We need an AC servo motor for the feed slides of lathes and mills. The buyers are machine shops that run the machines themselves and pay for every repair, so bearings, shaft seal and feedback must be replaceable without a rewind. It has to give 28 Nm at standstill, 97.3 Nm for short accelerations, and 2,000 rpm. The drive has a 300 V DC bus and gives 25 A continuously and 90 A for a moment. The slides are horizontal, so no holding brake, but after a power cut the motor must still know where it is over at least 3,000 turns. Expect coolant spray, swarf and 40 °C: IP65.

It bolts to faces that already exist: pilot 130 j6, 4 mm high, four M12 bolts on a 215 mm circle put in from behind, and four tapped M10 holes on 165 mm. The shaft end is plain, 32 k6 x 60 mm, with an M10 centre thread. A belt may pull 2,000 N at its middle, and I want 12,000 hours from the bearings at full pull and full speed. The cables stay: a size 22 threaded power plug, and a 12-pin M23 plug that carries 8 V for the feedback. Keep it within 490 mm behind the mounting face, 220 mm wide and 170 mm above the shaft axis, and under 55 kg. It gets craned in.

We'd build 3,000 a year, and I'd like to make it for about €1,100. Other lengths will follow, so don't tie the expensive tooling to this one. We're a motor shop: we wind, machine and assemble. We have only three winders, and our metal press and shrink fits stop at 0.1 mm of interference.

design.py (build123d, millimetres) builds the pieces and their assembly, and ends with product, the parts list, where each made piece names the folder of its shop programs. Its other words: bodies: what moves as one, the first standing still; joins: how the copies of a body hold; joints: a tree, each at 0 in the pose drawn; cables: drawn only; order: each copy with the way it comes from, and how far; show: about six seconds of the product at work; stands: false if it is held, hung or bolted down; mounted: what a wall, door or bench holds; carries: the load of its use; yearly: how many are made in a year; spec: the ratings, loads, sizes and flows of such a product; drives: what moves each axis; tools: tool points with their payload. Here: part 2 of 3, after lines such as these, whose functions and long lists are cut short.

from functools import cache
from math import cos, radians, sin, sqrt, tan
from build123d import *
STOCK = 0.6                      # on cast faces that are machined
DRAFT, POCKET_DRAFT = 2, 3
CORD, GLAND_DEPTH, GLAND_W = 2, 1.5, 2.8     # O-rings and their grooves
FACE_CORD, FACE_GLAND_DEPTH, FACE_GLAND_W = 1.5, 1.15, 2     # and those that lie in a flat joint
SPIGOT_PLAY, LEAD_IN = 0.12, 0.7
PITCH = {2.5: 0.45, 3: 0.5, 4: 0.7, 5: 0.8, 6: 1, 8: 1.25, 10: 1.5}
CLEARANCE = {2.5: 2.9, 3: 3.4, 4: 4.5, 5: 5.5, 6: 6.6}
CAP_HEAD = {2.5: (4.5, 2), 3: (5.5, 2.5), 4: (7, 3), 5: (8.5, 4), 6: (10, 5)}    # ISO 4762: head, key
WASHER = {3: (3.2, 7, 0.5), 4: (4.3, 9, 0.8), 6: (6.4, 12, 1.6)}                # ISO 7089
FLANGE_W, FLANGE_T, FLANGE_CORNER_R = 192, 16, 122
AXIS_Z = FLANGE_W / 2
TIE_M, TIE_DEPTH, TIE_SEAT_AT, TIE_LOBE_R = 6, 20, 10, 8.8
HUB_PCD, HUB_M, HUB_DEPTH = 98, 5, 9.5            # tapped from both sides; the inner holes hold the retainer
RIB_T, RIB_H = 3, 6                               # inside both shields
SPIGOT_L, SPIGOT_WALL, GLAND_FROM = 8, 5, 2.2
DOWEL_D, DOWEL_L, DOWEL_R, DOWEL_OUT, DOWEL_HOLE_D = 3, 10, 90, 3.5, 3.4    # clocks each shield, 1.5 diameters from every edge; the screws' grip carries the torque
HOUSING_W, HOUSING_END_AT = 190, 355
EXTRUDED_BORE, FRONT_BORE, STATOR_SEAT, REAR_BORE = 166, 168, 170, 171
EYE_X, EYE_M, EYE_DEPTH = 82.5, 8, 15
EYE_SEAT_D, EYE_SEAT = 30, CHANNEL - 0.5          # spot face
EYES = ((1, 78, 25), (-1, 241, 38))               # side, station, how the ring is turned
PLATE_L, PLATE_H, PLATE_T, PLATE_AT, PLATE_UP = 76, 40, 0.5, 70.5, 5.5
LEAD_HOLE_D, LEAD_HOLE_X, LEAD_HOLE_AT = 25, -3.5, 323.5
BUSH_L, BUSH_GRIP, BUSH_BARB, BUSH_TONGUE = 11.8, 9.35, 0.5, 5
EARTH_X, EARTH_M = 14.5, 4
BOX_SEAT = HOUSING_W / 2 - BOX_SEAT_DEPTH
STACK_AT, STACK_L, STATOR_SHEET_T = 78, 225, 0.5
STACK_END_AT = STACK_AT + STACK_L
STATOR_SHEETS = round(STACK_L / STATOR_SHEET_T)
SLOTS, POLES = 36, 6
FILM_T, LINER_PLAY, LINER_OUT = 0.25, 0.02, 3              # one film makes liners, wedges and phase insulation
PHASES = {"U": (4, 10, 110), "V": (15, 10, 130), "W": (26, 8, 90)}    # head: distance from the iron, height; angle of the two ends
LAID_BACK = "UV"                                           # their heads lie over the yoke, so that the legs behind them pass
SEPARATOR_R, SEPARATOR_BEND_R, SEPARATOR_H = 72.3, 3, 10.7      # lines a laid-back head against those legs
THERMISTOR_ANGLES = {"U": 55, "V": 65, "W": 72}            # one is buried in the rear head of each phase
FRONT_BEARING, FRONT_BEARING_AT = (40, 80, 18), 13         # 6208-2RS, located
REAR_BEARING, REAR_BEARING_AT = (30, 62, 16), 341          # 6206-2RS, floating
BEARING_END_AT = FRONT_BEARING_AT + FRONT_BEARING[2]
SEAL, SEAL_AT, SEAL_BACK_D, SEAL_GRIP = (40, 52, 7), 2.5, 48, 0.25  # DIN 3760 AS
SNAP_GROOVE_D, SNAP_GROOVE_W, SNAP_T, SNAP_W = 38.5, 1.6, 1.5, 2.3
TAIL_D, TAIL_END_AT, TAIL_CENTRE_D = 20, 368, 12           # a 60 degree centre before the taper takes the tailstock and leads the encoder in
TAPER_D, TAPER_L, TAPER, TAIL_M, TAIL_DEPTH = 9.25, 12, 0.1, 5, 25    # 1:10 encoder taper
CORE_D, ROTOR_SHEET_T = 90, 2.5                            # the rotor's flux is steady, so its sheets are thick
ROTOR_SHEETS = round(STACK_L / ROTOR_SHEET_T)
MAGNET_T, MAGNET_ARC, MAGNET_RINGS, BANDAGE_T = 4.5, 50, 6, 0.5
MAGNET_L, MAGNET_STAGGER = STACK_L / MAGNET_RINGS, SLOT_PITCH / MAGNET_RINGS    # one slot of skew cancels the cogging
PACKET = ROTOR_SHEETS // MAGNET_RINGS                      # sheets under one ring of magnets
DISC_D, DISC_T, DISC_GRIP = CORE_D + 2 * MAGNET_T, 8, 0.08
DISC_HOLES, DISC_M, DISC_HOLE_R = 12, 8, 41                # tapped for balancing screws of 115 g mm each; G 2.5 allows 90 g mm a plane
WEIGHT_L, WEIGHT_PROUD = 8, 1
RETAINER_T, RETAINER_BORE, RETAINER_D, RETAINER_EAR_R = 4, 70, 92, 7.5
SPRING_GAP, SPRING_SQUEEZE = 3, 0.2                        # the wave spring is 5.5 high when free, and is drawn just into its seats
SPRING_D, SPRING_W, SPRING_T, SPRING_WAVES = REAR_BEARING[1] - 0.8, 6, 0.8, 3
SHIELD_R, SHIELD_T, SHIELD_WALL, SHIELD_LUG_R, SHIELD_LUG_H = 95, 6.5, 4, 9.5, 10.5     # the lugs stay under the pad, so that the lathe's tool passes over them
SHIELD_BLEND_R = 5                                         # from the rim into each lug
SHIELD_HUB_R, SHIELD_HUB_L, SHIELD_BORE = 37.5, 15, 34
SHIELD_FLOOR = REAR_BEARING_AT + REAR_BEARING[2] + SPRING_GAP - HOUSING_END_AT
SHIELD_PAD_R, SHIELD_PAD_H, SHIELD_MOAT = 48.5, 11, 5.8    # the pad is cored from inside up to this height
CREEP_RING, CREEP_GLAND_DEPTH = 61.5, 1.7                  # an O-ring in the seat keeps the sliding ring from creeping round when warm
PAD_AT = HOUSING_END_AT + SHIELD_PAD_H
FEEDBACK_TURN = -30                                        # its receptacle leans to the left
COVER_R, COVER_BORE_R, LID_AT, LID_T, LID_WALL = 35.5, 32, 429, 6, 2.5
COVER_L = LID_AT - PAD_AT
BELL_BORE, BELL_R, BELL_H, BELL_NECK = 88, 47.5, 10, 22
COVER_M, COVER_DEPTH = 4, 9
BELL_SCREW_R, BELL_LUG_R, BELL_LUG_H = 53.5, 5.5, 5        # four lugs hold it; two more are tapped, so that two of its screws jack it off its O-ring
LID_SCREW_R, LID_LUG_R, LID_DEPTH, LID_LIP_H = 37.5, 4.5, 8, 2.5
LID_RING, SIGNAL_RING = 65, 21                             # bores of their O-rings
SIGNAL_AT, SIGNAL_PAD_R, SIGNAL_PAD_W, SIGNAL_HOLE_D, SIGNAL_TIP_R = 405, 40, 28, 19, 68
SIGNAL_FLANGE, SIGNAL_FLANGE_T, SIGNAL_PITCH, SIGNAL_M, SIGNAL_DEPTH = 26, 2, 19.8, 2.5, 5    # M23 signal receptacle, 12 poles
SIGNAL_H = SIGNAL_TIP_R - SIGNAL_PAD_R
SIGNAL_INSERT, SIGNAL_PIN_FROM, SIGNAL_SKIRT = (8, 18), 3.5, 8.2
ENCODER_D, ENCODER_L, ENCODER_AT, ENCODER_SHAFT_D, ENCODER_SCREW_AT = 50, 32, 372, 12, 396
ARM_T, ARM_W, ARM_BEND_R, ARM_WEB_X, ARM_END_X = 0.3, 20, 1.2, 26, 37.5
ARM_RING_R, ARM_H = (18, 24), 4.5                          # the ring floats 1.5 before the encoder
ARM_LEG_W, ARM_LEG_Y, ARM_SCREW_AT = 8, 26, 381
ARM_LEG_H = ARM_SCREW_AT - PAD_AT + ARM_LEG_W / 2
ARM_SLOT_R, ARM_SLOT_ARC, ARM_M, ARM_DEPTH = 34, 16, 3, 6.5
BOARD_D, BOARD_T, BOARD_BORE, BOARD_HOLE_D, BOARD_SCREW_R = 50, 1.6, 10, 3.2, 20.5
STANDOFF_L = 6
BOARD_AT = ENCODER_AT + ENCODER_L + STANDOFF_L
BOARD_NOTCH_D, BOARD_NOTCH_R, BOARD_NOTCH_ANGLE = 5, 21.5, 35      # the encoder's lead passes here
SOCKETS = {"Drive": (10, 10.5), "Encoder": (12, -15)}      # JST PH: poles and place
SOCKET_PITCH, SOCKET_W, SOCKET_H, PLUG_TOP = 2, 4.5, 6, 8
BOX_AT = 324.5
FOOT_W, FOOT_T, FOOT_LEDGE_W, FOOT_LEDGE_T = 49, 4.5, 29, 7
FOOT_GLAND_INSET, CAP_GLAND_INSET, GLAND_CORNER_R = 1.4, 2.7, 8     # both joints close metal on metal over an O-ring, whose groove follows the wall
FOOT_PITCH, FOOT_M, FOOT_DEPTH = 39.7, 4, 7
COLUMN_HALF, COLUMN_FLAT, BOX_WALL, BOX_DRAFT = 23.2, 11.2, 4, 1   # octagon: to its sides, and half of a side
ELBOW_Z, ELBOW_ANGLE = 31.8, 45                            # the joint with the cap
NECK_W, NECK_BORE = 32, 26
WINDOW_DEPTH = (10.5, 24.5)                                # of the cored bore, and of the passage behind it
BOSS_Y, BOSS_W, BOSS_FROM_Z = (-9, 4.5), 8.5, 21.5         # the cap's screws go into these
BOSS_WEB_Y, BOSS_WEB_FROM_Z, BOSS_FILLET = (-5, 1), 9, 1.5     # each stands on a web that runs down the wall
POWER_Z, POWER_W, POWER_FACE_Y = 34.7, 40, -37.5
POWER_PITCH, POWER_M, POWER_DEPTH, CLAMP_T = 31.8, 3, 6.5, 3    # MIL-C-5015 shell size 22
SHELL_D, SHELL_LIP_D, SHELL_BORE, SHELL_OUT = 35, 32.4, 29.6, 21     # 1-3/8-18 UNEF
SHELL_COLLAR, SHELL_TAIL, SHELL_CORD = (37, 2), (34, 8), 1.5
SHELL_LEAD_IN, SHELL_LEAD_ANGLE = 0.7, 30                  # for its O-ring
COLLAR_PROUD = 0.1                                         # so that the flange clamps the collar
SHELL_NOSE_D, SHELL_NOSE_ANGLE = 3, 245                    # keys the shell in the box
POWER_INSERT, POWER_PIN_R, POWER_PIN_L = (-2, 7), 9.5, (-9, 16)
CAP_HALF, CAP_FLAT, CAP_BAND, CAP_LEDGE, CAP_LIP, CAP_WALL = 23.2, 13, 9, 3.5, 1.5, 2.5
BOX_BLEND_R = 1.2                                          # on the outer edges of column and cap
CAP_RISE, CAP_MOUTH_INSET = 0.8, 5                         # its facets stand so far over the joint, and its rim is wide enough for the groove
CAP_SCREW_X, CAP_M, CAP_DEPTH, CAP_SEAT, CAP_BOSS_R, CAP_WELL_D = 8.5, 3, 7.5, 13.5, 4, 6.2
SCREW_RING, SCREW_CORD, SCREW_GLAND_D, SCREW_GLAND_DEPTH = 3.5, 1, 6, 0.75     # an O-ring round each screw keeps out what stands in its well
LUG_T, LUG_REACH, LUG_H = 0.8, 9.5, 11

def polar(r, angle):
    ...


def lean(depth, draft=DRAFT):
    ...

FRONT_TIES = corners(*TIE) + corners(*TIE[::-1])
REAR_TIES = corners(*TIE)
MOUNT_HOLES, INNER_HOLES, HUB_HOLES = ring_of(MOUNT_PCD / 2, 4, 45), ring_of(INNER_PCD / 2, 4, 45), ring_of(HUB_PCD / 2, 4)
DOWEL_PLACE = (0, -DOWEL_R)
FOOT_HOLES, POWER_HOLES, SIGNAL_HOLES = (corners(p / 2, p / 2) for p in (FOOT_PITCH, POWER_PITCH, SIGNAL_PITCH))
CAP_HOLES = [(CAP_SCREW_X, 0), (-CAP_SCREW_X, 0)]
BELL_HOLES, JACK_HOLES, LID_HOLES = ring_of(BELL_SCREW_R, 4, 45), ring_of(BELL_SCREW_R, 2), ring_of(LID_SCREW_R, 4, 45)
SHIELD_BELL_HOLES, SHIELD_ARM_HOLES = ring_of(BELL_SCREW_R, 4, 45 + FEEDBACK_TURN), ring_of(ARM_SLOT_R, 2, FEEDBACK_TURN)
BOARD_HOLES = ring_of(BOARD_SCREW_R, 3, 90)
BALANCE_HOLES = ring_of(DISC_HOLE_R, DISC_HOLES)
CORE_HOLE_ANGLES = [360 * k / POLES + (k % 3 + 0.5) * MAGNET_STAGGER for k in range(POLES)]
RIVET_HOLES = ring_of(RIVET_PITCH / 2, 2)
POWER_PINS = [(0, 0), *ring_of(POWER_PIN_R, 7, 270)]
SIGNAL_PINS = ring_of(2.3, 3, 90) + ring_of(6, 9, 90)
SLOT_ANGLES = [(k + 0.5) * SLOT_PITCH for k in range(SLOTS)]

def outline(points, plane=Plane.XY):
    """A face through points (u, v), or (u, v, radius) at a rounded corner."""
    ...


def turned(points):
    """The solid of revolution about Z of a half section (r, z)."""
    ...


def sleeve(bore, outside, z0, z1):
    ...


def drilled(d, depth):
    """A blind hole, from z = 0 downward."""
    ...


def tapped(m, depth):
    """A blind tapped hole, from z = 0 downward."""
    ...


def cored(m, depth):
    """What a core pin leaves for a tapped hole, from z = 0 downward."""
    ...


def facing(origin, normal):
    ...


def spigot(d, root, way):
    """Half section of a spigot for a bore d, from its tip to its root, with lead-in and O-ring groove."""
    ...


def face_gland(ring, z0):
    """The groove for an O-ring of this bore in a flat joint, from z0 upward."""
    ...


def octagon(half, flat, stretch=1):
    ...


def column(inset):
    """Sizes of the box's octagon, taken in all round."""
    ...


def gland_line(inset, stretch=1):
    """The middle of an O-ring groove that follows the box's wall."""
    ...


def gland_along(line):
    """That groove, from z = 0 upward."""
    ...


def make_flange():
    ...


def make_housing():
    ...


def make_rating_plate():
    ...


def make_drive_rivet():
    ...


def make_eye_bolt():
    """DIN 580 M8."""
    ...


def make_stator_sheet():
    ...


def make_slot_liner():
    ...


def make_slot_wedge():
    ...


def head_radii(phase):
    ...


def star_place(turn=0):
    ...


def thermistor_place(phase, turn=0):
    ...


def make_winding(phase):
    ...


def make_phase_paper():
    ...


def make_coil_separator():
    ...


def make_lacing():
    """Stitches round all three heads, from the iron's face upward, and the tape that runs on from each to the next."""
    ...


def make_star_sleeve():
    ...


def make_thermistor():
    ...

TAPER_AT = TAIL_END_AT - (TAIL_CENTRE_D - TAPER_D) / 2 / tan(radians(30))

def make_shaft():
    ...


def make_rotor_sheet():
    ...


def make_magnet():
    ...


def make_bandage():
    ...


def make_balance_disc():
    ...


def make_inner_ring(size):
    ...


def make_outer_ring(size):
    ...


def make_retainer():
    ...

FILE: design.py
def make_snap_ring():
    with BuildPart() as ring:
        r = SNAP_GROOVE_D / 2
        revolve(outline([(r, 0), (r + SNAP_W, 0), (r + SNAP_W, SNAP_T), (r, SNAP_T)], Plane.XZ), Axis.Z, 348)
    return ring.part


def make_wave_spring():
    """A closed ring with three waves."""
    steps, outer, inner = 16, SPRING_D / 2, SPRING_D / 2 - SPRING_W
    rise = SPRING_GAP + SPRING_SQUEEZE - SPRING_T
    with BuildPart() as wave:
        sections = []
        for k in range(steps + 1):
            angle = 360 * k / steps
            z = rise * (1 - cos(radians(angle))) / 2
            sections.append(outline([(inner, z), (outer, z), (outer, z + SPRING_T), (inner, z + SPRING_T)], Plane.XZ.rotated((0, 0, angle / SPRING_WAVES))))
        loft(sections, ruled=True)
    with BuildPart() as spring:
        with PolarLocations(0, SPRING_WAVES):
            add(wave.part)
    return spring.part


def make_shaft_seal():
    lip, outer, width = SEAL[0] / 2, (SEAL[1] + SEAL_GRIP) / 2, SEAL[2]
    return turned([(lip + 0.1, 0), (lip + 2, 0), (lip + 2.4, 0.8), (lip + 2.8, 0), (outer - 1.6, 0), (outer - 1.3, 0.5), (outer - 1, 0), (outer, 0, 0.4), (outer, width - 0.8), (outer - 0.3, width),
                   (outer - 1.6, width), (outer - 1.6, 2), (lip + 2, 2), (lip + 2, width - 1), (lip + 0.6, width - 1), (lip - 0.25, width - 2), (lip + 0.8, 2.2), (lip + 0.1, 1.6)])


def make_o_ring(bore, cord=CORD):
    with BuildPart() as ring:
        Torus((bore + cord) / 2, cord / 2)
    return ring.part


def make_laid_o_ring(line):
    """A round O-ring as it lies in an eight-sided groove."""
    path = outline(line).wire()
    with BuildPart() as ring:
        with BuildSketch(Plane(origin=path @ 0, z_dir=path % 0)):
            Circle(FACE_CORD / 2)
        sweep(path=path)
    return ring.part


# ================================================================ rear shield
SHIELD_WAIST = SHIELD_FLOOR + 2         # the two cores of its bore meet here


@cache
def shield_casting():
    inside, pad, seat_r = SHIELD_T - SHIELD_WALL, SHIELD_PAD_H + STOCK, REAR_BEARING[1] / 2 - STOCK
    spigot_r, bell_r, tip, hub_end = REAR_BORE / 2 + STOCK, BELL_BORE / 2 + STOCK, -SPIGOT_L - STOCK, -SHIELD_HUB_L - STOCK
    bore_r, bell_tip = SHIELD_BORE / 2, pad + SPIGOT_L
    with BuildPart() as shield:
        with BuildSketch(Plane.XY.offset(-STOCK)) as rim:
            Circle(SHIELD_R)
            with Locations(REAR_TIES):
                Circle(SHIELD_LUG_R)
            fillet([v for v in rim.vertices() if abs(Vector(v).length - SHIELD_R) < 0.01 and abs(v.Y) > 1], SHIELD_BLEND_R)
        extrude(amount=SHIELD_T + STOCK, taper=DRAFT)
        Cylinder(spigot_r, 3 * SHIELD_T, mode=Mode.SUBTRACT)
        add(turned([(spigot_r + 2, -STOCK), (spigot_r + 2, SHIELD_T), (SHIELD_PAD_R + 0.2, SHIELD_T, 1), (SHIELD_PAD_R, pad), (bell_r + lean(SPIGOT_L), pad), (bell_r, bell_tip),
                    (bell_r - SPIGOT_WALL, bell_tip), (bell_r - SPIGOT_WALL - 0.5, SHIELD_PAD_H, 0.8), (bore_r + 0.1, SHIELD_PAD_H), (bore_r, SHIELD_WAIST), (bore_r + 0.1, SHIELD_FLOOR - STOCK),
                    (seat_r - 0.35, SHIELD_FLOOR - STOCK), (seat_r + 0.35, hub_end), (SHIELD_HUB_R, hub_end), (SHIELD_HUB_R + 0.8, SHIELD_MOAT, 1.5),
                    (SHIELD_PAD_R - SHIELD_WALL, SHIELD_MOAT, 1.5), (SHIELD_PAD_R - SHIELD_WALL + 1.5, inside, 1), (spigot_r - SPIGOT_WALL - 1.1, inside, 2), (spigot_r - SPIGOT_WALL - 0.5, tip), (spigot_r, tip), (spigot_r + lean(SPIGOT_L), -STOCK)]))
        with Locations([(x, y, SHIELD_T) for x, y in REAR_TIES]):
            add(turned([(0, 0), (SHIELD_LUG_R - lean(SHIELD_T + STOCK), 0), (SHIELD_LUG_R - 0.5, SHIELD_LUG_H - SHIELD_T, 1), (0, SHIELD_LUG_H - SHIELD_T)]))
        with Locations([(x, y, -STOCK) for x, y in REAR_TIES]):
            Cone(CLEARANCE[TIE_M] / 2 - 0.7, CLEARANCE[TIE_M] / 2 - 0.2, SHIELD_LUG_H + STOCK, align=(Align.CENTER, Align.CENTER, Align.MIN), mode=Mode.SUBTRACT)
        # Bosses for the encoder housing, and ribs
        with Locations(SHIELD_BELL_HOLES):
            add(turned([(0, -2.5), (4, -2.5), (4.4, inside + 1), (BELL_LUG_R + 0.3, inside + 1), (BELL_LUG_R, pad), (0, pad)]))
        with Locations([(x, y, pad) for x, y in SHIELD_BELL_HOLES]):
            add(cored(COVER_M, COVER_DEPTH - 1), mode=Mode.SUBTRACT)
        with BuildSketch(Plane.XY.offset(SHIELD_MOAT + 0.2)):
            with PolarLocations((SHIELD_HUB_R + spigot_r - SPIGOT_WALL) / 2, 8, 7.5 + FEEDBACK_TURN + 15):
                Rectangle(spigot_r - SPIGOT_WALL - SHIELD_HUB_R + 3, RIB_T + 0.8)
        extrude(amount=-RIB_H - SHIELD_MOAT + 0.3, taper=DRAFT)
    return shield.part


SHIELD_FRONT = [(REAR_BORE / 2 - SPIGOT_WALL - 2, -SPIGOT_L), *spigot(REAR_BORE, 0, -1), (SHIELD_R + 13, 0)]
SHIELD_BACK = [(BELL_BORE / 2 - SPIGOT_WALL - 1, SHIELD_PAD_H + SPIGOT_L), *spigot(BELL_BORE, SHIELD_PAD_H, 1), (BELL_SCREW_R + BELL_LUG_R + 2, SHIELD_PAD_H)]
REAR_SEAT_R = REAR_BEARING[1] / 2 + 0.01          # G6: the outer ring slides
REAR_SEAT = [(REAR_SEAT_R + LEAD_IN, -SHIELD_HUB_L), (REAR_SEAT_R, -SHIELD_HUB_L + LEAD_IN), (REAR_SEAT_R, SHIELD_FLOOR), (SHIELD_BORE / 2 - 1, SHIELD_FLOOR)]
CREEP_RING_AT = REAR_BEARING_AT + REAR_BEARING[2] / 2
CREEP_GLAND = (REAR_BEARING[1] / 2 + CREEP_GLAND_DEPTH, *(CREEP_RING_AT - HOUSING_END_AT + way * GLAND_W / 2 for way in (-1, 1)))      # floor, from, to


def make_rear_shield():
    with BuildPart() as shield:
        add(shield_casting())
        add(turned([*SHIELD_FRONT, (SHIELD_FRONT[-1][0], -20), (SHIELD_FRONT[0][0], -20)]), mode=Mode.SUBTRACT)
        add(turned([*SHIELD_BACK, (SHIELD_BACK[-1][0], 20), (SHIELD_BACK[0][0], 20)]), mode=Mode.SUBTRACT)
        add(turned([(0, -20), (SHIELD_HUB_R + 2, -20), (SHIELD_HUB_R + 2, -SHIELD_HUB_L), *REAR_SEAT, (0, SHIELD_FLOOR)]), mode=Mode.SUBTRACT)
        add(sleeve(0, 2 * CREEP_GLAND[0], *CREEP_GLAND[1:]), mode=Mode.SUBTRACT)
        with Locations(REAR_TIES):
            Hole(CLEARANCE[TIE_M] / 2)
        with Locations([(x, y, SHIELD_PAD_H) for x, y in SHIELD_BELL_HOLES]):
            add(tapped(COVER_M, COVER_DEPTH), mode=Mode.SUBTRACT)
        with Locations([(x, y, SHIELD_PAD_H) for x, y in SHIELD_ARM_HOLES]):
            add(tapped(ARM_M, ARM_DEPTH), mode=Mode.SUBTRACT)
        with Locations(facing((*DOWEL_PLACE, 0), (0, 0, -1))):
            add(drilled(DOWEL_HOLE_D, DOWEL_OUT + 0.5), mode=Mode.SUBTRACT)
    return shield.part


# ================================================================ feedback unit
SIGNAL_Z = SIGNAL_AT - PAD_AT
SIGNAL_FACE = Plane(origin=(0, SIGNAL_PAD_R, SIGNAL_Z), x_dir=(-1, 0, 0), z_dir=(0, 1, 0))


@cache
def cover_casting():
    top, bore, rise = COVER_L + STOCK, BELL_BORE / 2 - STOCK, lean(COVER_L - BELL_NECK, 1)
    pad_top = SIGNAL_Z + SIGNAL_PAD_W / 2
    with BuildPart() as cover:
        add(turned([(0, -STOCK), (BELL_R + 0.4, -STOCK), (BELL_R, BELL_H + 1, 4), (COVER_R + rise, BELL_NECK + 1, 4), (COVER_R, top), (0, top)]))
        with Locations([(x, y, BELL_H) for x, y in LID_HOLES]):
            Cone(LID_LUG_R + lean(top - BELL_H, 1), LID_LUG_R, top - BELL_H, align=(Align.CENTER, Align.CENTER, Align.MIN))
        with BuildSketch(Plane.XY.offset(-STOCK)):
            with PolarLocations(BELL_SCREW_R - 5, 4, 45):
                SlotCenterToCenter(10, 2 * BELL_LUG_R + 0.4)
            with PolarLocations(BELL_SCREW_R - 5, len(JACK_HOLES)):
                SlotCenterToCenter(10, 2 * BELL_LUG_R + 0.4)
        extrude(amount=BELL_LUG_H + STOCK, taper=DRAFT)
        with BuildSketch(Plane.XY.offset(BELL_H)):        # pad for the receptacle
            with Locations((0, SIGNAL_PAD_R + STOCK + 0.5)):
                RectangleRounded(SIGNAL_PAD_W + 1, 20, 2, align=(Align.CENTER, Align.MAX))
        extrude(amount=pad_top - BELL_H, taper=1)
        add(turned([(0, -STOCK), (bore + 0.2, -STOCK), (bore - 0.2, BELL_H - 0.5, 1.5), (COVER_BORE_R + rise, BELL_NECK - 0.5, 6), (COVER_BORE_R, top), (0, top)]), mode=Mode.SUBTRACT)
    return cover.part


BELL_SEAT = [(BELL_BORE / 2 + LEAD_IN, 0), (BELL_BORE / 2, 2), (BELL_BORE / 2, SPIGOT_L + 0.5), (BELL_BORE / 2 - 2, SPIGOT_L + 0.5)]


def make_encoder_housing():
    with BuildPart() as cover:
        add(cover_casting())
        split(bisect_by=Plane.XY, keep=Keep.TOP)
        split(bisect_by=Plane.XY.offset(COVER_L), keep=Keep.BOTTOM)
        add(turned([(0, 0), *BELL_SEAT, (0, BELL_SEAT[-1][1])]), mode=Mode.SUBTRACT)
        with BuildSketch(SIGNAL_FACE):
            Rectangle(SIGNAL_PAD_W + 6, SIGNAL_PAD_W + 4)
        extrude(amount=3, mode=Mode.SUBTRACT)
        with Locations(SIGNAL_FACE):
            Hole(SIGNAL_HOLE_D / 2, 15)
            add(face_gland(SIGNAL_RING, -FACE_GLAND_DEPTH), mode=Mode.SUBTRACT)
            with Locations(SIGNAL_HOLES):
                add(tapped(SIGNAL_M, SIGNAL_DEPTH), mode=Mode.SUBTRACT)
        with Locations(BELL_HOLES):
            Hole(CLEARANCE[COVER_M] / 2)
        with Locations(JACK_HOLES):
            Hole(COVER_M / 2)
        with Locations([(x, y, COVER_L) for x, y in LID_HOLES]):
            add(tapped(COVER_M, LID_DEPTH), mode=Mode.SUBTRACT)
    return cover.part


def lid_face(grow=0):
    with BuildSketch() as face:
        Circle(COVER_R + grow)
        with Locations(LID_HOLES):
            Circle(LID_LUG_R + grow)
        fillet([v for v in face.vertices() if abs(Vector(v).length - COVER_R - grow) < 0.01], 2)
    return face.sketch


LID_LIP_R = COVER_BORE_R - 0.3


@cache
def lid_casting():
    with BuildPart() as lid:
        with BuildSketch(Plane.XY.offset(-STOCK)):
            add(lid_face(0.1))
        extrude(amount=LID_T + STOCK, taper=DRAFT)
        fillet(lid.edges().group_by(Axis.Z)[-1], 0.8)
        add(turned([(0, -LID_LIP_H), (LID_LIP_R + STOCK - 0.2, -LID_LIP_H), (LID_LIP_R + STOCK, -STOCK), (0, -STOCK)]))
        add(turned([(0, -LID_LIP_H), (LID_LIP_R - 2, -LID_LIP_H), (LID_LIP_R - 2.5, LID_T - LID_WALL, 1.5), (0, LID_T - LID_WALL)]), mode=Mode.SUBTRACT)
    return lid.part


LID_JOINT = [(LID_LIP_R - 0.5, -LID_LIP_H), (LID_LIP_R, -LID_LIP_H + 0.5), (LID_LIP_R, 0), (LID_SCREW_R + LID_LUG_R + 1, 0)]


def make_encoder_lid():
    with BuildPart() as lid:
        add(lid_casting())
        add(turned([*LID_JOINT, (LID_JOINT[-1][0], -LID_LIP_H)]), mode=Mode.SUBTRACT)
        add(face_gland(LID_RING, 0), mode=Mode.SUBTRACT)
        with Locations(LID_HOLES):
            Hole(CLEARANCE[COVER_M] / 2)
    return lid.part


def make_signal_shell():
    """M23 x 1 receptacle with a square flange."""
    with BuildPart() as shell:
        with BuildSketch():
            RectangleRounded(SIGNAL_FLANGE, SIGNAL_FLANGE, 3)
            with Locations(SIGNAL_HOLES):
                Circle(CLEARANCE[SIGNAL_M] / 2, mode=Mode.SUBTRACT)
        extrude(amount=SIGNAL_FLANGE_T)
        add(turned([(0, 0), (10.2, 0), (10.2, SIGNAL_H - 9), (11.5, SIGNAL_H - 8), (11.5, SIGNAL_H - 0.7), (10.8, SIGNAL_H), (0, SIGNAL_H)]))
        add(turned([(0, 0), (8.5, 0), (8.5, SIGNAL_INSERT[1]), (9.8, SIGNAL_INSERT[1]), (9.8, SIGNAL_H), (0, SIGNAL_H)]), mode=Mode.SUBTRACT)
    return shell.part


def make_signal_insert():
    with BuildPart() as insert:
        add(turned([(0, SIGNAL_INSERT[0]), (8.5, SIGNAL_INSERT[0]), (8.5, SIGNAL_INSERT[1]), (9.8, SIGNAL_INSERT[1]), (9.8, SIGNAL_INSERT[1] + 2), (0, SIGNAL_INSERT[1] + 2)]))
        with Locations(SIGNAL_PINS):
            Hole(0.6)
        add(sleeve(15, 17, -SIGNAL_SKIRT, SIGNAL_INSERT[0]))      # keeps the wires off the wall
    return insert.part


def make_signal_pin():
    return turned([(0, SIGNAL_PIN_FROM), (0.6, SIGNAL_PIN_FROM), (0.6, SIGNAL_H - 1.5, 0.5), (0, SIGNAL_H - 1.5)])


ENCODER_BOSSES = [facing((0, side * ARM_LEG_Y, ARM_SCREW_AT - ENCODER_AT), (0, side, 0)) for side in (1, -1)]


def make_encoder_case():
    r, bore = ENCODER_D / 2, ENCODER_SHAFT_D / 2 + 0.05
    with BuildPart() as case:
        add(turned([(bore, 0), (r - 0.5, 0), (r, 0.5), (r, 12), (r - 0.6, 12), (r - 0.6, 13), (r, 13), (r, ENCODER_L, 1), (bore, ENCODER_L)]))
        with Locations(ENCODER_BOSSES):
            Cylinder(ARM_M, 2, align=(Align.CENTER, Align.CENTER, Align.MAX))
        with Locations(ENCODER_BOSSES + [Pos(x, y, ENCODER_L) for x, y in BOARD_HOLES]):
            add(tapped(ARM_M, ARM_DEPTH), mode=Mode.SUBTRACT)
    return case.part


def make_encoder_shaft():
    gauge, collar, r, bore = TAPER_AT - ENCODER_AT, TAIL_END_AT + 1 - ENCODER_AT, ENCODER_SHAFT_D / 2, CLEARANCE[TAIL_M] / 2
    tip, end = gauge - TAPER_L + 1, ENCODER_SCREW_AT - ENCODER_AT
    return turned([(bore, tip), *(((TAPER_D + TAPER * (z - gauge)) / 2, z) for z in (tip, collar)), (r, collar), (r, end), (bore, end)])


def make_torque_arm():
    """A free ring with two feet on the shield and, square to them, two legs on the encoder.

    It is stiff about the axis and gives along and across it; its slots let the encoder be set to the magnets.
    """
    inner, outer, web, leg, under = ARM_BEND_R, ARM_BEND_R + ARM_T, ARM_WEB_X, ARM_LEG_Y, ARM_H - ARM_T
    with BuildPart() as arm:
        extrude(outline([(0, under), (web, under, inner), (web, 0, outer), (ARM_END_X + 2, 0), (ARM_END_X + 2, ARM_T), (web + ARM_T, ARM_T, inner),
                         (web + ARM_T, ARM_H, outer), (0, ARM_H)], Plane.XZ), ARM_W / 2, both=True)
        Cylinder(ARM_END_X + 0.5, 4 * ARM_H, mode=Mode.INTERSECT)
        with BuildSketch():
            SlotArc(Edge.make_circle(ARM_SLOT_R, start_angle=-ARM_SLOT_ARC / 2, end_angle=ARM_SLOT_ARC / 2), CLEARANCE[ARM_M])
        extrude(amount=ARM_T, mode=Mode.SUBTRACT)
        mirror(about=Plane.YZ)
        legs = [(leg + ARM_T, under, outer), (leg + ARM_T, ARM_LEG_H), (leg, ARM_LEG_H), (leg, ARM_H, inner)]
        extrude(outline(legs + [(-y, *rest) for y, *rest in legs[::-1]], Plane.YZ), ARM_LEG_W / 2, both=True)
        add(sleeve(0, 2 * ARM_RING_R[1], under, ARM_H))
        Hole(ARM_RING_R[0])
        with Locations(facing((0, 0, ARM_SCREW_AT - PAD_AT), (0, 1, 0))):
            Hole(CLEARANCE[ARM_M] / 2)
    return arm.part


def make_standoff():
    with BuildPart() as standoff:
        with BuildSketch():
            RegularPolygon(2.75, 6, major_radius=False)
        extrude(amount=STANDOFF_L)
        Cylinder(ARM_M / 2, 5, align=(Align.CENTER, Align.CENTER, Align.MAX))
        with Locations((0, 0, STANDOFF_L)):
            Hole(ARM_M / 2, STANDOFF_L - 0.8)
    return standoff.part


@cache
def board_face():
    with BuildSketch() as face:
        Circle(BOARD_D / 2)
        Circle(BOARD_BORE / 2, mode=Mode.SUBTRACT)
        with PolarLocations(BOARD_NOTCH_R + 5, 1, BOARD_NOTCH_ANGLE):
            SlotCenterToCenter(10, BOARD_NOTCH_D, mode=Mode.SUBTRACT)
    return face.sketch


def socket_pins(name):
    poles, y = SOCKETS[name]
    return [((k - (poles - 1) / 2) * SOCKET_PITCH, y) for k in range(poles)]


def make_feedback_board():
    """Regulates the encoder's supply, and guards its signal pairs against surges."""
    with BuildPart() as board:
        extrude(board_face(), BOARD_T)
        with Locations(BOARD_HOLES):
            Hole(BOARD_HOLE_D / 2)
    return board.part


def make_socket(name):
    length = (SOCKETS[name][0] + 1) * SOCKET_PITCH
    with BuildPart() as socket:
        Box(length, SOCKET_W, SOCKET_H, align=(Align.CENTER, Align.CENTER, Align.MIN))
        with BuildSketch(Plane.XY.offset(SOCKET_H)):
            Rectangle(length - 1.2, SOCKET_W - 1.2)
            Rectangle(4, SOCKET_W, align=(Align.CENTER, Align.MIN))      # keyway
        extrude(amount=1.5 - SOCKET_H, mode=Mode.SUBTRACT)
    return socket.part


def make_plug(name):
    length = (SOCKETS[name][0] + 1) * SOCKET_PITCH
    with BuildPart() as plug:
        with BuildSketch(Plane.XY.offset(1.5)):
            Rectangle(length - 1.2, SOCKET_W - 1.2)
            Rectangle(3.8, SOCKET_W / 2, align=(Align.CENTER, Align.MIN))
        extrude(amount=SOCKET_H - 1.5)
        with BuildSketch(Plane.XY.offset(SOCKET_H)):
            Rectangle(length, SOCKET_W)
        extrude(amount=PLUG_TOP - SOCKET_H)
    return plug.part


# ================================================================ connector box
SEAM = Plane(origin=(0, 0, ELBOW_Z), x_dir=(1, 0, 0), z_dir=(0, sin(radians(ELBOW_ANGLE)), cos(radians(ELBOW_ANGLE))))
SEAM_STRETCH = 1 / cos(radians(ELBOW_ANGLE))
POWER_FACE = Plane(origin=(0, POWER_FACE_Y, POWER_Z), x_dir=(1, 0, 0), z_dir=(0, -1, 0))
BOX_FRONT = Plane(origin=(0, -FOOT_W / 2, 0), x_dir=(1, 0, 0), z_dir=(0, -cos(radians(BOX_DRAFT)), -sin(radians(BOX_DRAFT))))    # the die's slide shuts on this plane
BOX_H = POWER_Z + POWER_W / 2
SHELL_NOSE = polar(SHELL_COLLAR[0] / 2 + 0.2, SHELL_NOSE_ANGLE)
SHELL_SEATS = [(SHELL_COLLAR[0] + 0.2, SHELL_COLLAR[1] - COLLAR_PROUD), (SHELL_TAIL[0], SHELL_TAIL[1] + 0.5)]
SHELL_LEAD_L = SHELL_LEAD_IN / tan(radians(SHELL_LEAD_ANGLE))
FOOT_GLAND, CAP_GLAND = gland_line(FOOT_GLAND_INSET), gland_line(CAP_GLAND_INSET, SEAM_STRETCH)


@cache
def box_room():
    """The shaft inside the box, open at the foot and at the joint."""
    with BuildPart() as room:
        extrude(outline(octagon(*column(BOX_WALL)), Plane.XY.offset(-STOCK)), BOX_H + 5, taper=BOX_DRAFT)
        split(bisect_by=SEAM.offset(STOCK), keep=Keep.BOTTOM)
    return room.part


@cache
def box_window():
    """What the slide cores behind the receptacle: a bore, then a square passage into the shaft."""
    r = SHELL_TAIL[0] / 2 - STOCK
    with BuildPart() as window:
        add(turned([(0, STOCK), (r + 0.3, STOCK), (r - 0.1, -WINDOW_DEPTH[0]), (0, -WINDOW_DEPTH[0])]))
        with BuildSketch(Plane.XY.offset(-WINDOW_DEPTH[0])):
            RectangleRounded(NECK_BORE + 0.5, NECK_BORE + 0.5, 6.5)
        extrude(amount=WINDOW_DEPTH[0] - WINDOW_DEPTH[1], taper=DRAFT)
    return window.part

@cache
def box_boss():
    """A boss for a screw of the cap, on a web that is blended into the side wall and runs down it as a gusset"""
    top, wall_x = ELBOW_Z - BOSS_Y[0] + 2, COLUMN_HALF - BOX_WALL
    boss_x, grow = CAP_SCREW_X + BOSS_W / 2, lean(top - BOSS_FROM_Z) / 2
    y0, y1 = BOSS_WEB_Y[0] - grow, BOSS_WEB_Y[1] + grow
    with BuildPart() as boss:
        with BuildSketch(Plane.XY.offset(top)):
            with Locations((CAP_SCREW_X, sum(BOSS_Y) / 2)):
                RectangleRounded(BOSS_W + 2 * grow, BOSS_Y[1] - BOSS_Y[0] + 2 * grow, 3.5)
        extrude(amount=BOSS_FROM_Z - top, taper=DRAFT)
        flare = [(wall_x - 2 * BOSS_FILLET, 0, 2 * BOSS_FILLET), (wall_x + 1, 2 * BOSS_FILLET + 1)]
        web = [(CAP_SCREW_X, y0), *((x, y0 - y, *r) for x, y, *r in flare), *((x, y1 + y, *r) for x, y, *r in flare[::-1]), (CAP_SCREW_X, y1)]
        blank = extrude(outline(web, Plane.XY.offset(top)), top - BOSS_WEB_FROM_Z, dir=(0, 0, -1), taper=BOX_DRAFT, mode=Mode.PRIVATE)
        slope = Plane(origin=(boss_x - 1, 0, BOSS_FROM_Z + 1), z_dir=(BOSS_FROM_Z - BOSS_WEB_FROM_Z, 0, wall_x - boss_x))
        add(split(blank, slope, Keep.TOP, mode=Mode.PRIVATE))
        split(bisect_by=SEAM.offset(STOCK), keep=Keep.BOTTOM)
    return boss.part


@cache
def box_casting():
    with BuildPart() as box:
        with BuildSketch(Plane.XY.offset(-STOCK)):
            with Locations((0, -0.3)):
                RectangleRounded(FOOT_W, FOOT_W + 0.6, 4)
        extrude(amount=FOOT_T + STOCK, taper=DRAFT)
        for size in ((FOOT_W - 0.6, FOOT_LEDGE_W), (FOOT_LEDGE_W, FOOT_W - 0.6)):
            with BuildSketch(Plane.XY.offset(FOOT_T)):
                RectangleRounded(*size, 1)
            extrude(amount=FOOT_LEDGE_T - FOOT_T, taper=2 * DRAFT)
        extrude(outline([(x, y, 2 * BOX_BLEND_R) for x, y in octagon(*column(0))]), BOX_H, taper=BOX_DRAFT)
        with BuildSketch():
            with Locations((0, -FOOT_W / 2)):
                Rectangle(NECK_W + 0.4, 20)
        extrude(amount=BOX_H - 1, taper=BOX_DRAFT)
        split(bisect_by=BOX_FRONT, keep=Keep.BOTTOM)
        with BuildSketch(Plane.XZ.offset(FOOT_W / 2)):       # the block that takes the receptacle
            with Locations((0, POWER_Z)):
                RectangleRounded(POWER_W + 0.2, POWER_W + 0.2, 3.5)
        block = extrude(amount=STOCK - POWER_FACE_Y - FOOT_W / 2, taper=BOX_DRAFT, mode=Mode.PRIVATE)
        add(split(block, BOX_FRONT, Keep.TOP, mode=Mode.PRIVATE))
        split(bisect_by=SEAM.offset(STOCK), keep=Keep.BOTTOM)
        add(box_room(), mode=Mode.SUBTRACT)
        add([box_boss(), box_boss().mirror(Plane.YZ)])
        with Locations(POWER_FACE):
            add(box_window(), mode=Mode.SUBTRACT)
            with Locations([(x, y, STOCK) for x, y in POWER_HOLES]):
                add(cored(POWER_M, POWER_DEPTH + 1), mode=Mode.SUBTRACT)
    return box.part


def make_connector_box():
    with BuildPart() as box:
        add(box_casting())
        split(bisect_by=Plane.XY, keep=Keep.TOP)
        split(bisect_by=SEAM, keep=Keep.BOTTOM)
        split(bisect_by=POWER_FACE, keep=Keep.BOTTOM)
        with Locations(POWER_FACE):
            for d, depth in SHELL_SEATS:
                Hole(d / 2, depth)
            with Locations((0, 0, -SHELL_SEATS[0][1])):
                Cone(SHELL_TAIL[0] / 2, SHELL_TAIL[0] / 2 + SHELL_LEAD_IN, SHELL_LEAD_L, align=(Align.CENTER, Align.CENTER, Align.MAX), mode=Mode.SUBTRACT)
            with Locations(SHELL_NOSE):
                Hole(SHELL_NOSE_D / 2, SHELL_SEATS[0][1])
            with Locations(POWER_HOLES):
                add(tapped(POWER_M, POWER_DEPTH), mode=Mode.SUBTRACT)
        with Locations(SEAM):
            with Locations(CAP_HOLES):
                add(tapped(CAP_M, CAP_DEPTH), mode=Mode.SUBTRACT)
        with Locations(FOOT_HOLES):
            Hole(CLEARANCE[FOOT_M] / 2, FOOT_T + 0.5)
        add(gland_along(FOOT_GLAND), mode=Mode.SUBTRACT)
    return box.part


def cap_facets(inset):
    """The planes that bound the cap, with outward normals: the slanted end, top and back, and their four chamfers."""
    half, s, middle = CAP_HALF - inset, sin(radians(ELBOW_ANGLE)), Vector(0, 0, CAP_RISE)
    planes = [Plane.XY.offset(CAP_RISE + half)]
    for way in (1, -1):
        flat = Vector(0, way * s, s)
        planes.append(Plane(origin=middle + flat * half, z_dir=flat))
        for side in (1, -1):
            edge = (flat + Vector(side, 0, 0)).normalized()
            planes.append(Plane(origin=middle + edge * ((CAP_HALF + CAP_FLAT) / sqrt(2) - inset), z_dir=edge))
    return planes


def cap_roof(inset):
    """The cap seen along its joint: a band on each side, a ledge, and a roof that narrows to the slanted end."""
    foot, ridge = CAP_HALF - CAP_LEDGE - 1.1 * inset, CAP_FLAT - 1.1 * inset
    side = [(CAP_HALF, -STOCK), *((x, CAP_RISE + z) for x, z in ((CAP_HALF, 0 if inset else CAP_BAND - 1.5), (foot, CAP_BAND), (ridge, CAP_HALF)))]
    return outline(side + [(-x, z) for x, z in side[::-1]], Plane.XZ)


CAP_RIM = [(x, y - (CAP_LIP if y > 0 else -CAP_LIP)) for x, y in octagon(CAP_HALF, CAP_FLAT, SEAM_STRETCH)]
CAP_MOUTH = octagon(*column(CAP_MOUTH_INSET), SEAM_STRETCH)
CAP_H = CAP_RISE + CAP_HALF


def faceted(points, inset):
    with BuildPart() as body:
        extrude(outline(points, Plane.XY.offset(-STOCK)), CAP_H + 2, taper=DRAFT)
        for plane in cap_facets(inset):
            split(bisect_by=plane, keep=Keep.BOTTOM)
        extrude(cap_roof(inset), 2 * CAP_HALF, both=True, mode=Mode.INTERSECT)
    return body.part


@cache
def cap_casting():
    with BuildPart() as cap:
        add(faceted(CAP_RIM, 0))
        fillet([edge for edge in cap.edges() if edge.center().Z > 0], BOX_BLEND_R)
        with BuildPart(mode=Mode.SUBTRACT):
            add(faceted(CAP_MOUTH, CAP_WALL))
            # Two screw bosses, each tied to its wall by a rib; the leads' loop passes between them
            with Locations([(x, y, -STOCK) for x, y in CAP_HOLES]):
                Cone(CAP_BOSS_R, CAP_BOSS_R + lean(CAP_H, POCKET_DRAFT), CAP_H, align=(Align.CENTER, Align.CENTER, Align.MIN), mode=Mode.SUBTRACT)
            rib = [(-1.75, -STOCK), (1.75, -STOCK), (1.75 + lean(CAP_H), CAP_H), (-1.75 - lean(CAP_H), CAP_H)]
            for way in (1, -1):
                extrude(outline(rib, Plane.YZ.offset(way * CAP_SCREW_X)), CAP_HALF, dir=(way, 0, 0), mode=Mode.SUBTRACT)
        with Locations([(x, y, CAP_SEAT) for x, y in CAP_HOLES]):
            Cone(CAP_WELL_D / 2, CAP_WELL_D / 2 + lean(CAP_H), CAP_H, align=(Align.CENTER, Align.CENTER, Align.MIN), mode=Mode.SUBTRACT)
        with Locations([facing((x, y, -STOCK), (0, 0, -1)) for x, y in CAP_HOLES]):
            add(cored(4, 8), mode=Mode.SUBTRACT)
    return cap.part


def make_box_cap():
    with BuildPart() as cap:
        add(cap_casting())
        split(bisect_by=Plane.XY, keep=Keep.TOP)
        add(gland_along(CAP_GLAND), mode=Mode.SUBTRACT)
        with Locations(CAP_HOLES):
            Hole(CLEARANCE[CAP_M] / 2)
            Hole(SCREW_GLAND_D / 2, SCREW_GLAND_DEPTH)
    return cap.part


@cache
def clamp_face():
    with BuildSketch() as face:
        RectangleRounded(POWER_W, POWER_W, 3.5)
        Circle(SHELL_D / 2 + 0.15, mode=Mode.SUBTRACT)
        with Locations(POWER_HOLES):
            Circle(CLEARANCE[POWER_M] / 2, mode=Mode.SUBTRACT)
    return face.sketch


def make_receptacle_flange():
    """It clamps the shell by its collar."""
    with BuildPart() as flange:
        extrude(clamp_face(), CLAMP_T)
    return flange.part


SHELL_GLAND = (-6.2, -4.1, SHELL_TAIL[0] / 2 - 1.25)      # from, to, floor


def make_power_shell():
    r, lip, bore, tail = SHELL_D / 2, SHELL_LIP_D / 2, SHELL_BORE / 2, (SHELL_TAIL[0] - SPIGOT_PLAY) / 2
    g0, g1, floor = SHELL_GLAND
    with BuildPart() as shell:
        add(turned([(NECK_BORE / 2, -SHELL_TAIL[1]), (tail - 0.5, -SHELL_TAIL[1]), (tail, 0.5 - SHELL_TAIL[1]), (tail, g0), (floor, g0), (floor, g1), (tail, g1), (tail, -SHELL_COLLAR[1]),
                    (SHELL_COLLAR[0] / 2, -SHELL_COLLAR[1]), (SHELL_COLLAR[0] / 2, 0), (r, 0), (r, CLAMP_T + 0.7), (lip, CLAMP_T + 0.7), (lip, 5.5), (r, 6.5), (r, SHELL_OUT - 3), (lip, SHELL_OUT - 2),
                    (lip, SHELL_OUT - 0.4), (lip - 0.4, SHELL_OUT), (bore, SHELL_OUT), (bore, POWER_INSERT[0]), (NECK_BORE / 2, POWER_INSERT[0])]))
        with Locations((0, bore - 0.5, (POWER_INSERT[1] + SHELL_OUT - 1) / 2)):
            Box(1.6, 2, SHELL_OUT - 1 - POWER_INSERT[1])      # polarising key
        with Locations(SHELL_NOSE):
            Cylinder(SHELL_NOSE_D / 2 - 0.15, SHELL_COLLAR[1], align=(Align.CENTER, Align.CENTER, Align.MAX))
    return shell.part


def make_power_insert():
    with BuildPart() as insert:
        with BuildSketch(Plane.XY.offset(POWER_INSERT[0])):
            Circle(SHELL_BORE / 2)
            with Locations(POWER_PINS):
                Circle(1.2, mode=Mode.SUBTRACT)
        extrude(amount=POWER_INSERT[1] - POWER_INSERT[0])
        with BuildSketch(Plane.XY.offset(POWER_PIN_L[0])):      # covers the crimp barrels
            Circle(NECK_BORE / 2)
            with Locations(POWER_PINS):
                Circle(2.2, mode=Mode.SUBTRACT)
        extrude(amount=POWER_INSERT[0] - POWER_PIN_L[0])
    return insert.part


def make_power_pin():
    return turned([(0, POWER_PIN_L[0]), (2.2, POWER_PIN_L[0]), (2.2, POWER_INSERT[0]), (1.2, POWER_INSERT[0]), (1.2, POWER_PIN_L[1], 1.1), (0, POWER_PIN_L[1])])


def make_lead_bush():
    """Two tongues snap under the housing's wall."""
    r = LEAD_HOLE_D / 2 - 0.05
    with BuildPart() as bush:
        add(turned([(r - 1, -BUSH_L), (r - 0.4, -BUSH_L), (r + BUSH_BARB, -BUSH_GRIP - 0.3), (r + BUSH_BARB, -BUSH_GRIP), (r - 1, -BUSH_GRIP)]))
        Box(BUSH_TONGUE + 0.4, 3 * r, 3 * BUSH_L, mode=Mode.INTERSECT)
        add(turned([(r - 1, -BUSH_L), (r - 0.4, -BUSH_L), (r, -BUSH_GRIP), (r, 0), (r + 1, 0), (r + 1, 1.2), (r - 1, 1.2, 0.8)]))
        with Locations([(side * (BUSH_TONGUE + 0.8) / 2, 0, -1) for side in (1, -1)]):
            Box(0.8, 3 * r, BUSH_L, align=(Align.CENTER, Align.CENTER, Align.MAX), mode=Mode.SUBTRACT)
    return bush.part


def make_earth_lug():
    with BuildPart() as lug:
        with BuildSketch():
            Circle(4)
            Rectangle(4, LUG_REACH, align=(Align.CENTER, Align.MAX))
            Circle(2.15, mode=Mode.SUBTRACT)
        extrude(amount=LUG_T)
        with Locations((0, -LUG_REACH)):
            Cylinder(2.5, LUG_H, align=(Align.CENTER, Align.CENTER, Align.MIN))
    return lug.part


# ================================================================ fasteners
@cache
def make_screw(m, length):
    head, key = CAP_HEAD[m]
    with BuildPart() as screw:
        add(turned([(0, -length), (0.4 * m, -length), (m / 2, -length + 0.1 * m), (m / 2, 0), (head / 2, 0), (head / 2, 0.9 * m), (head / 2 - 0.1 * m, m), (0, m)]))
        with BuildSketch(Plane.XY.offset(m)):
            RegularPolygon(key / 2, 6, major_radius=False)
        extrude(amount=-0.55 * m, mode=Mode.SUBTRACT)
    return screw.part


def make_set_screw(m, length):
    with BuildPart() as screw:
        add(turned([(0, -length), (0.425 * m, -length), (m / 2, -length + 0.075 * m), (m / 2, 0), (0, 0)]))
        with BuildSketch():
            RegularPolygon(m / 4, 6, major_radius=False)
        extrude(amount=-0.4 * m, mode=Mode.SUBTRACT)
    return screw.part


def make_washer(m):
    bore, outside, thickness = WASHER[m]
    return sleeve(bore, outside, 0, thickness)


def make_dowel(d, length):
    r = d / 2
    return turned([(0, 0), (r - 0.2, 0), (r, 0.6), (r, length - 0.6), (r - 0.2, length), (0, length)])


# ================================================================ places
AXIS = Plane(origin=(0, 0, AXIS_Z), x_dir=(-1, 0, 0), z_dir=(0, 1, 0)).location
FLIP = Rot(180, 0, 0)


def at(station, turn=0):
    return AXIS * Pos(0, 0, station) * Rot(0, 0, turn)


def each(base, holes, part, z=0, flip=False):
    return [base * Pos(x, y, z) * (FLIP if flip else Pos()) * part for x, y in holes]


BOX = Pos(0, BOX_AT, AXIS_Z + BOX_SEAT)
CAP = BOX * SEAM.location
POWER = BOX * POWER_FACE.location * Pos(0, 0, COLLAR_PROUD)
SIGNAL = at(PAD_AT, FEEDBACK_TURN) * SIGNAL_FACE.location
BOARD = at(BOARD_AT + BOARD_T, FEEDBACK_TURN)
PLATE = Plane(origin=(HOUSING_W / 2, PLATE_AT, AXIS_Z + PLATE_UP), x_dir=(0, 1, 0), z_dir=(1, 0, 0)).location
EARTH = BOX * Pos(EARTH_X, 0, 0) * Rot(0, 0, 205)
IN_GLAND = Pos(0, 0, FACE_GLAND_DEPTH / 2)
GLAND_MIDDLE = GLAND_FROM + GLAND_W / 2
HEAD_AT = {phase: STACK_END_AT + stand + height / 2 for phase, (stand, height, _) in PHASES.items()}
W_HEAD_R = head_radii("W")[0]
STAGGERS = [ring - (MAGNET_RINGS - 1) / 2 for ring in range(MAGNET_RINGS)]
MAGNET_PLACES = [(STACK_AT + ring * MAGNET_L, 360 * pole / POLES + step * MAGNET_STAGGER - MAGNET_ARC / 2) for ring, step in enumerate(STAGGERS) for pole in range(POLES)]
STACK_ENDS = [at(STACK_AT) * FLIP, at(STACK_END_AT)]      # with Z pointing away from the iron
WEIGHT_HOLES = BALANCE_HOLES[::DISC_HOLES // 2]           # a pair that cancels; balancing moves them and adds more


def rotor_sheet_place(k):
    """Turned so that its packet's pair of holes lies on the guide rods."""
    step = STAGGERS[k // PACKET]
    station, angle = STACK_AT + k * ROTOR_SHEET_T, CORE_HOLE_ANGLES[int(abs(step))]
    return at(station, -angle) if step < 0 else at(station + ROTOR_SHEET_T, angle) * FLIP


def on_heads(phase, below, count):
    """Places at this depth under the top of a phase's heads, at the front and then at the rear."""
    stand, height, turn = PHASES[phase]
    return [end * Pos(0, 0, stand + height - below) * Rot(0, 0, way * turn + 360 * k / POLES) for end, way in zip(STACK_ENDS, (-1, 1)) for k in range(count)]


if __name__ == "__main__":
    stator_sheet, rotor_sheet, liner, wedge = make_stator_sheet(), make_rotor_sheet(), make_slot_liner(), make_slot_wedge()
    magnet, disc, dowel, eye = make_magnet(), make_balance_disc(), make_dowel(DOWEL_D, DOWEL_L), make_eye_bolt()
    paper, separator, lacing, thermistor, weight = make_phase_paper(), make_coil_separator(), make_lacing(), make_thermistor(), make_set_screw(DISC_M, WEIGHT_L)
    assembly = Compound(children=[
        at(FLANGE_T) * make_housing(),  # Housing-1
        at(0) * make_flange(),  # Flange-1
        at(HOUSING_END_AT) * make_rear_shield(),  # Rear shield-1
        *each(at(TIE_SEAT_AT), FRONT_TIES, make_washer(TIE_M), flip=True),  # Flange washer
        *each(at(TIE_SEAT_AT - WASHER[TIE_M][2]), FRONT_TIES, make_screw(TIE_M, 25), flip=True),  # Flange screw
        *each(at(HOUSING_END_AT), REAR_TIES, make_screw(TIE_M, 25), SHIELD_LUG_H),  # Shield screw
        *[at(station) * Pos(*DOWEL_PLACE) * dowel for station in (FLANGE_T - DOWEL_OUT, HOUSING_END_AT + DOWEL_OUT - DOWEL_L)],  # Dowel
        at(FLANGE_T + GLAND_MIDDLE) * make_o_ring(FRONT_BORE - 2 * GLAND_DEPTH),  # Flange O-ring-1
        at(HOUSING_END_AT - GLAND_MIDDLE) * make_o_ring(REAR_BORE - 2 * GLAND_DEPTH),  # Shield O-ring-1
        *[Pos(side * EYE_X, station, AXIS_Z + EYE_SEAT) * Rot(0, 0, turn) * eye for side, station, turn in EYES],  # Eye bolt
        PLATE * make_rating_plate(),  # Rating plate-1
        *each(PLATE, RIVET_HOLES, make_drive_rivet(), PLATE_T),  # Drive rivet
        *[at(STACK_AT + k * STATOR_SHEET_T) * stator_sheet for k in range(STATOR_SHEETS)],  # Stator sheet
        *[at(STACK_AT - LINER_OUT, angle) * liner for angle in SLOT_ANGLES],  # Slot liner
        *[at(STACK_AT - LINER_OUT, angle) * wedge for angle in SLOT_ANGLES],  # Slot wedge
        at(STACK_AT, PHASES["U"][2]) * make_winding("U"),  # Winding U-1
        at(STACK_AT, PHASES["V"][2]) * make_winding("V"),  # Winding V-1
        at(STACK_AT, PHASES["W"][2]) * make_winding("W"),  # Winding W-1
        *[place * Rot(0, 0, 180 / POLES) * separator for phase in LAID_BACK for place in on_heads(phase, SEPARATOR_H, POLES)],  # Coil separator
        *[place * paper for phase in LAID_BACK for place in on_heads(phase, 0, 1)],  # Phase paper
        *[end * lacing for end in STACK_ENDS],  # Lacing
        at(STACK_AT) * star_place() * make_star_sleeve(),  # Star point-1
        *[at(STACK_AT) * thermistor_place(phase) * thermistor for phase in PHASES],  # Thermistor
        at(0) * make_shaft(),  # Shaft-1
        *[rotor_sheet_place(k) * rotor_sheet for k in range(ROTOR_SHEETS)],  # Rotor sheet
        *[at(station, angle) * magnet for station, angle in MAGNET_PLACES],  # Magnet
        *[end * disc for end in STACK_ENDS],  # Balance disc
        *[screw for end in STACK_ENDS for screw in each(end, WEIGHT_HOLES, weight, DISC_T + WEIGHT_PROUD)],  # Balancing screw
        at(STACK_AT) * make_bandage(),  # Bandage-1
        at(FRONT_BEARING_AT) * make_inner_ring(FRONT_BEARING),  # Front bearing inner ring-1
        at(FRONT_BEARING_AT) * make_outer_ring(FRONT_BEARING),  # Front bearing outer ring-1
        at(REAR_BEARING_AT) * make_inner_ring(REAR_BEARING),  # Rear bearing inner ring-1
        at(REAR_BEARING_AT) * make_outer_ring(REAR_BEARING),  # Rear bearing outer ring-1
        at(BEARING_END_AT) * make_retainer(),  # Bearing retainer-1
        *each(at(BEARING_END_AT), HUB_HOLES, make_screw(HUB_M, 12), RETAINER_T),  # Retainer screw
        at(FRONT_BEARING_AT - SNAP_T) * make_snap_ring(),  # Snap ring-1
        at(REAR_BEARING_AT + REAR_BEARING[2] - SPRING_SQUEEZE / 2) * make_wave_spring(),  # Wave spring-1
        at(CREEP_RING_AT) * make_o_ring(CREEP_RING),  # Bearing O-ring-1
        at(SEAL_AT) * make_shaft_seal(),  # Shaft seal-1
        at(ENCODER_AT, FEEDBACK_TURN) * make_encoder_case(),  # Encoder case-1
        at(ENCODER_AT) * make_encoder_shaft(),  # Encoder shaft-1
        at(ENCODER_SCREW_AT) * make_screw(TAIL_M, 50),  # Encoder screw-1
        at(PAD_AT, FEEDBACK_TURN) * make_torque_arm(),  # Torque arm-1
        *[at(ENCODER_AT, FEEDBACK_TURN) * boss * Pos(0, 0, ARM_T) * make_screw(ARM_M, 6) for boss in ENCODER_BOSSES],  # Arm screw
        *each(at(PAD_AT + ARM_T), SHIELD_ARM_HOLES, make_washer(ARM_M)),  # Arm washer
        *each(at(PAD_AT + ARM_T), SHIELD_ARM_HOLES, make_screw(ARM_M, 6), WASHER[ARM_M][2]),  # Arm screw
        *each(at(ENCODER_AT + ENCODER_L, FEEDBACK_TURN), BOARD_HOLES, make_standoff()),  # Standoff
        at(BOARD_AT, FEEDBACK_TURN) * make_feedback_board(),  # Feedback board-1
        *each(BOARD, BOARD_HOLES, make_screw(ARM_M, 6)),  # Board screw
        BOARD * Pos(0, SOCKETS["Drive"][1]) * make_socket("Drive"),  # Drive socket-1
        BOARD * Pos(0, SOCKETS["Drive"][1]) * make_plug("Drive"),  # Drive plug-1
        BOARD * Pos(0, SOCKETS["Encoder"][1]) * make_socket("Encoder"),  # Encoder socket-1
        BOARD * Pos(0, SOCKETS["Encoder"][1]) * make_plug("Encoder"),  # Encoder plug-1
        at(PAD_AT + GLAND_MIDDLE) * make_o_ring(BELL_BORE - 2 * GLAND_DEPTH),  # Encoder O-ring-1
        at(PAD_AT, FEEDBACK_TURN) * make_encoder_housing(),  # Encoder housing-1
        *each(at(PAD_AT), SHIELD_BELL_HOLES, make_screw(COVER_M, 12), BELL_LUG_H),  # Encoder housing screw
        at(LID_AT + FACE_GLAND_DEPTH / 2) * make_o_ring(LID_RING, FACE_CORD),  # Lid O-ring-1
        at(LID_AT, FEEDBACK_TURN) * make_encoder_lid(),  # Encoder lid-1
        *each(at(LID_AT, FEEDBACK_TURN), LID_HOLES, make_screw(COVER_M, 12), LID_T),  # Lid screw
        SIGNAL * Pos(0, 0, -FACE_GLAND_DEPTH / 2) * make_o_ring(SIGNAL_RING, FACE_CORD),  # Feedback O-ring-1
        SIGNAL * make_signal_shell(),  # Feedback receptacle-1
        SIGNAL * make_signal_insert(),  # Feedback insert-1
        *each(SIGNAL, SIGNAL_PINS, make_signal_pin()),  # Feedback pin
        *each(SIGNAL, SIGNAL_HOLES, make_screw(SIGNAL_M, 6), SIGNAL_FLANGE_T),  # Feedback screw
        BOX * Pos(LEAD_HOLE_X, LEAD_HOLE_AT - BOX_AT) * make_lead_bush(),  # Lead bush-1
        EARTH * make_earth_lug(),  # Earth lug-1
        EARTH * Pos(0, 0, LUG_T) * sleeve(4.3, 8, 0, 0.5),  # Earth washer-1
        EARTH * Pos(0, 0, LUG_T + 0.5) * make_screw(EARTH_M, 6),  # Earth screw-1
        BOX * IN_GLAND * make_laid_o_ring(FOOT_GLAND),  # Foot O-ring-1
        BOX * make_connector_box(),  # Connector box-1
        *each(BOX, FOOT_HOLES, make_screw(FOOT_M, 10), FOOT_T),  # Foot screw
        CAP * IN_GLAND * make_laid_o_ring(CAP_GLAND),  # Cap O-ring-1
        *each(CAP, CAP_HOLES, make_o_ring(SCREW_RING, SCREW_CORD), SCREW_GLAND_DEPTH / 2),  # Screw O-ring
        CAP * make_box_cap(),  # Box cap-1
        *each(CAP, CAP_HOLES, make_screw(CAP_M, 20), CAP_SEAT),  # Cap screw
        POWER * make_power_shell(),  # Power receptacle-1
        POWER * make_power_insert(),  # Power insert-1
        *each(POWER, POWER_PINS, make_power_pin()),  # Power pin
        POWER * Pos(0, 0, (SHELL_GLAND[0] + SHELL_GLAND[1]) / 2) * make_o_ring(2 * SHELL_GLAND[2], SHELL_CORD),  # Receptacle O-ring-1
        POWER * make_receptacle_flange(),  # Receptacle flange-1
        *each(POWER, POWER_HOLES, make_screw(POWER_M, 8), CLAMP_T),  # Receptacle screw
    ])


# ================================================================ product
def copies(name, count, first=1):
    return [f"{name}-{k}" for k in range(first, first + count)]


def made(name, material, finish, **more):
    return {name: {"folder": name.lower().replace(" ", "_"), "material": material, "finish": finish, **more}}


def bought(name, what, material=None, finish=None, **more):
    return {name: {"bought": what, **({"material": material} if material else {}), **({"finish": finish} if finish else {}), **more}}


def thread(male, d, start, end):
    return {"male": male, "d": d, "pitch": PITCH[d], "from": list(start), "to": list(end)}


def world(place, *point):
    return [round(v, 2) for v in (place * Pos(*point)).position]


def lead(d, finish, *stops):
    """A wire on the stator through (point, direction) pairs."""
    return {"d": d, "finish": finish, "through": [["stator", list(point), [round(v, 3) for v in Vector(*way).normalized()]] for point, way in stops]}


def round_head(r, angle, station, rearward=0, outward=0, way=1):
    """A point on the rear winding head, and the direction along it."""
    c, s = polar(1, angle)
    return world(at(station, angle), r, 0, 0), (way * s - outward * c, rearward, way * c + outward * s)


def power_pin(k):
    return world(POWER, *POWER_PINS[k], POWER_PIN_L[0]), FRONT


def in_box(x, y, z, way):
    """A point from the middle of the box's foot, and the direction there."""
    return world(BOX, x, y, z), way


def bow(x, y, z, r):
    """A quarter turn about (y, z) in the box, from rising to running forward."""
    return [in_box(x, y + r * c, z + r * s, (0, -s, c)) for c, s in (polar(1, angle) for angle in (0, 45, 90))]


def from_head(phase, x, station):
    """Where a phase's lead rises from its rear head."""
    return [x, station, AXIS_Z + head_radii(phase)[0]], UP


def at_thermistor(phase, side, way):
    """One of a thermistor's two wires, leaving it (1) or running in (-1)."""
    angle = THERMISTOR_ANGLES[phase]
    return world(at(HEAD_AT[phase] + 0.6 * side, angle), head_radii(phase)[0], 0, 0), [way * v for v in radial(angle)]
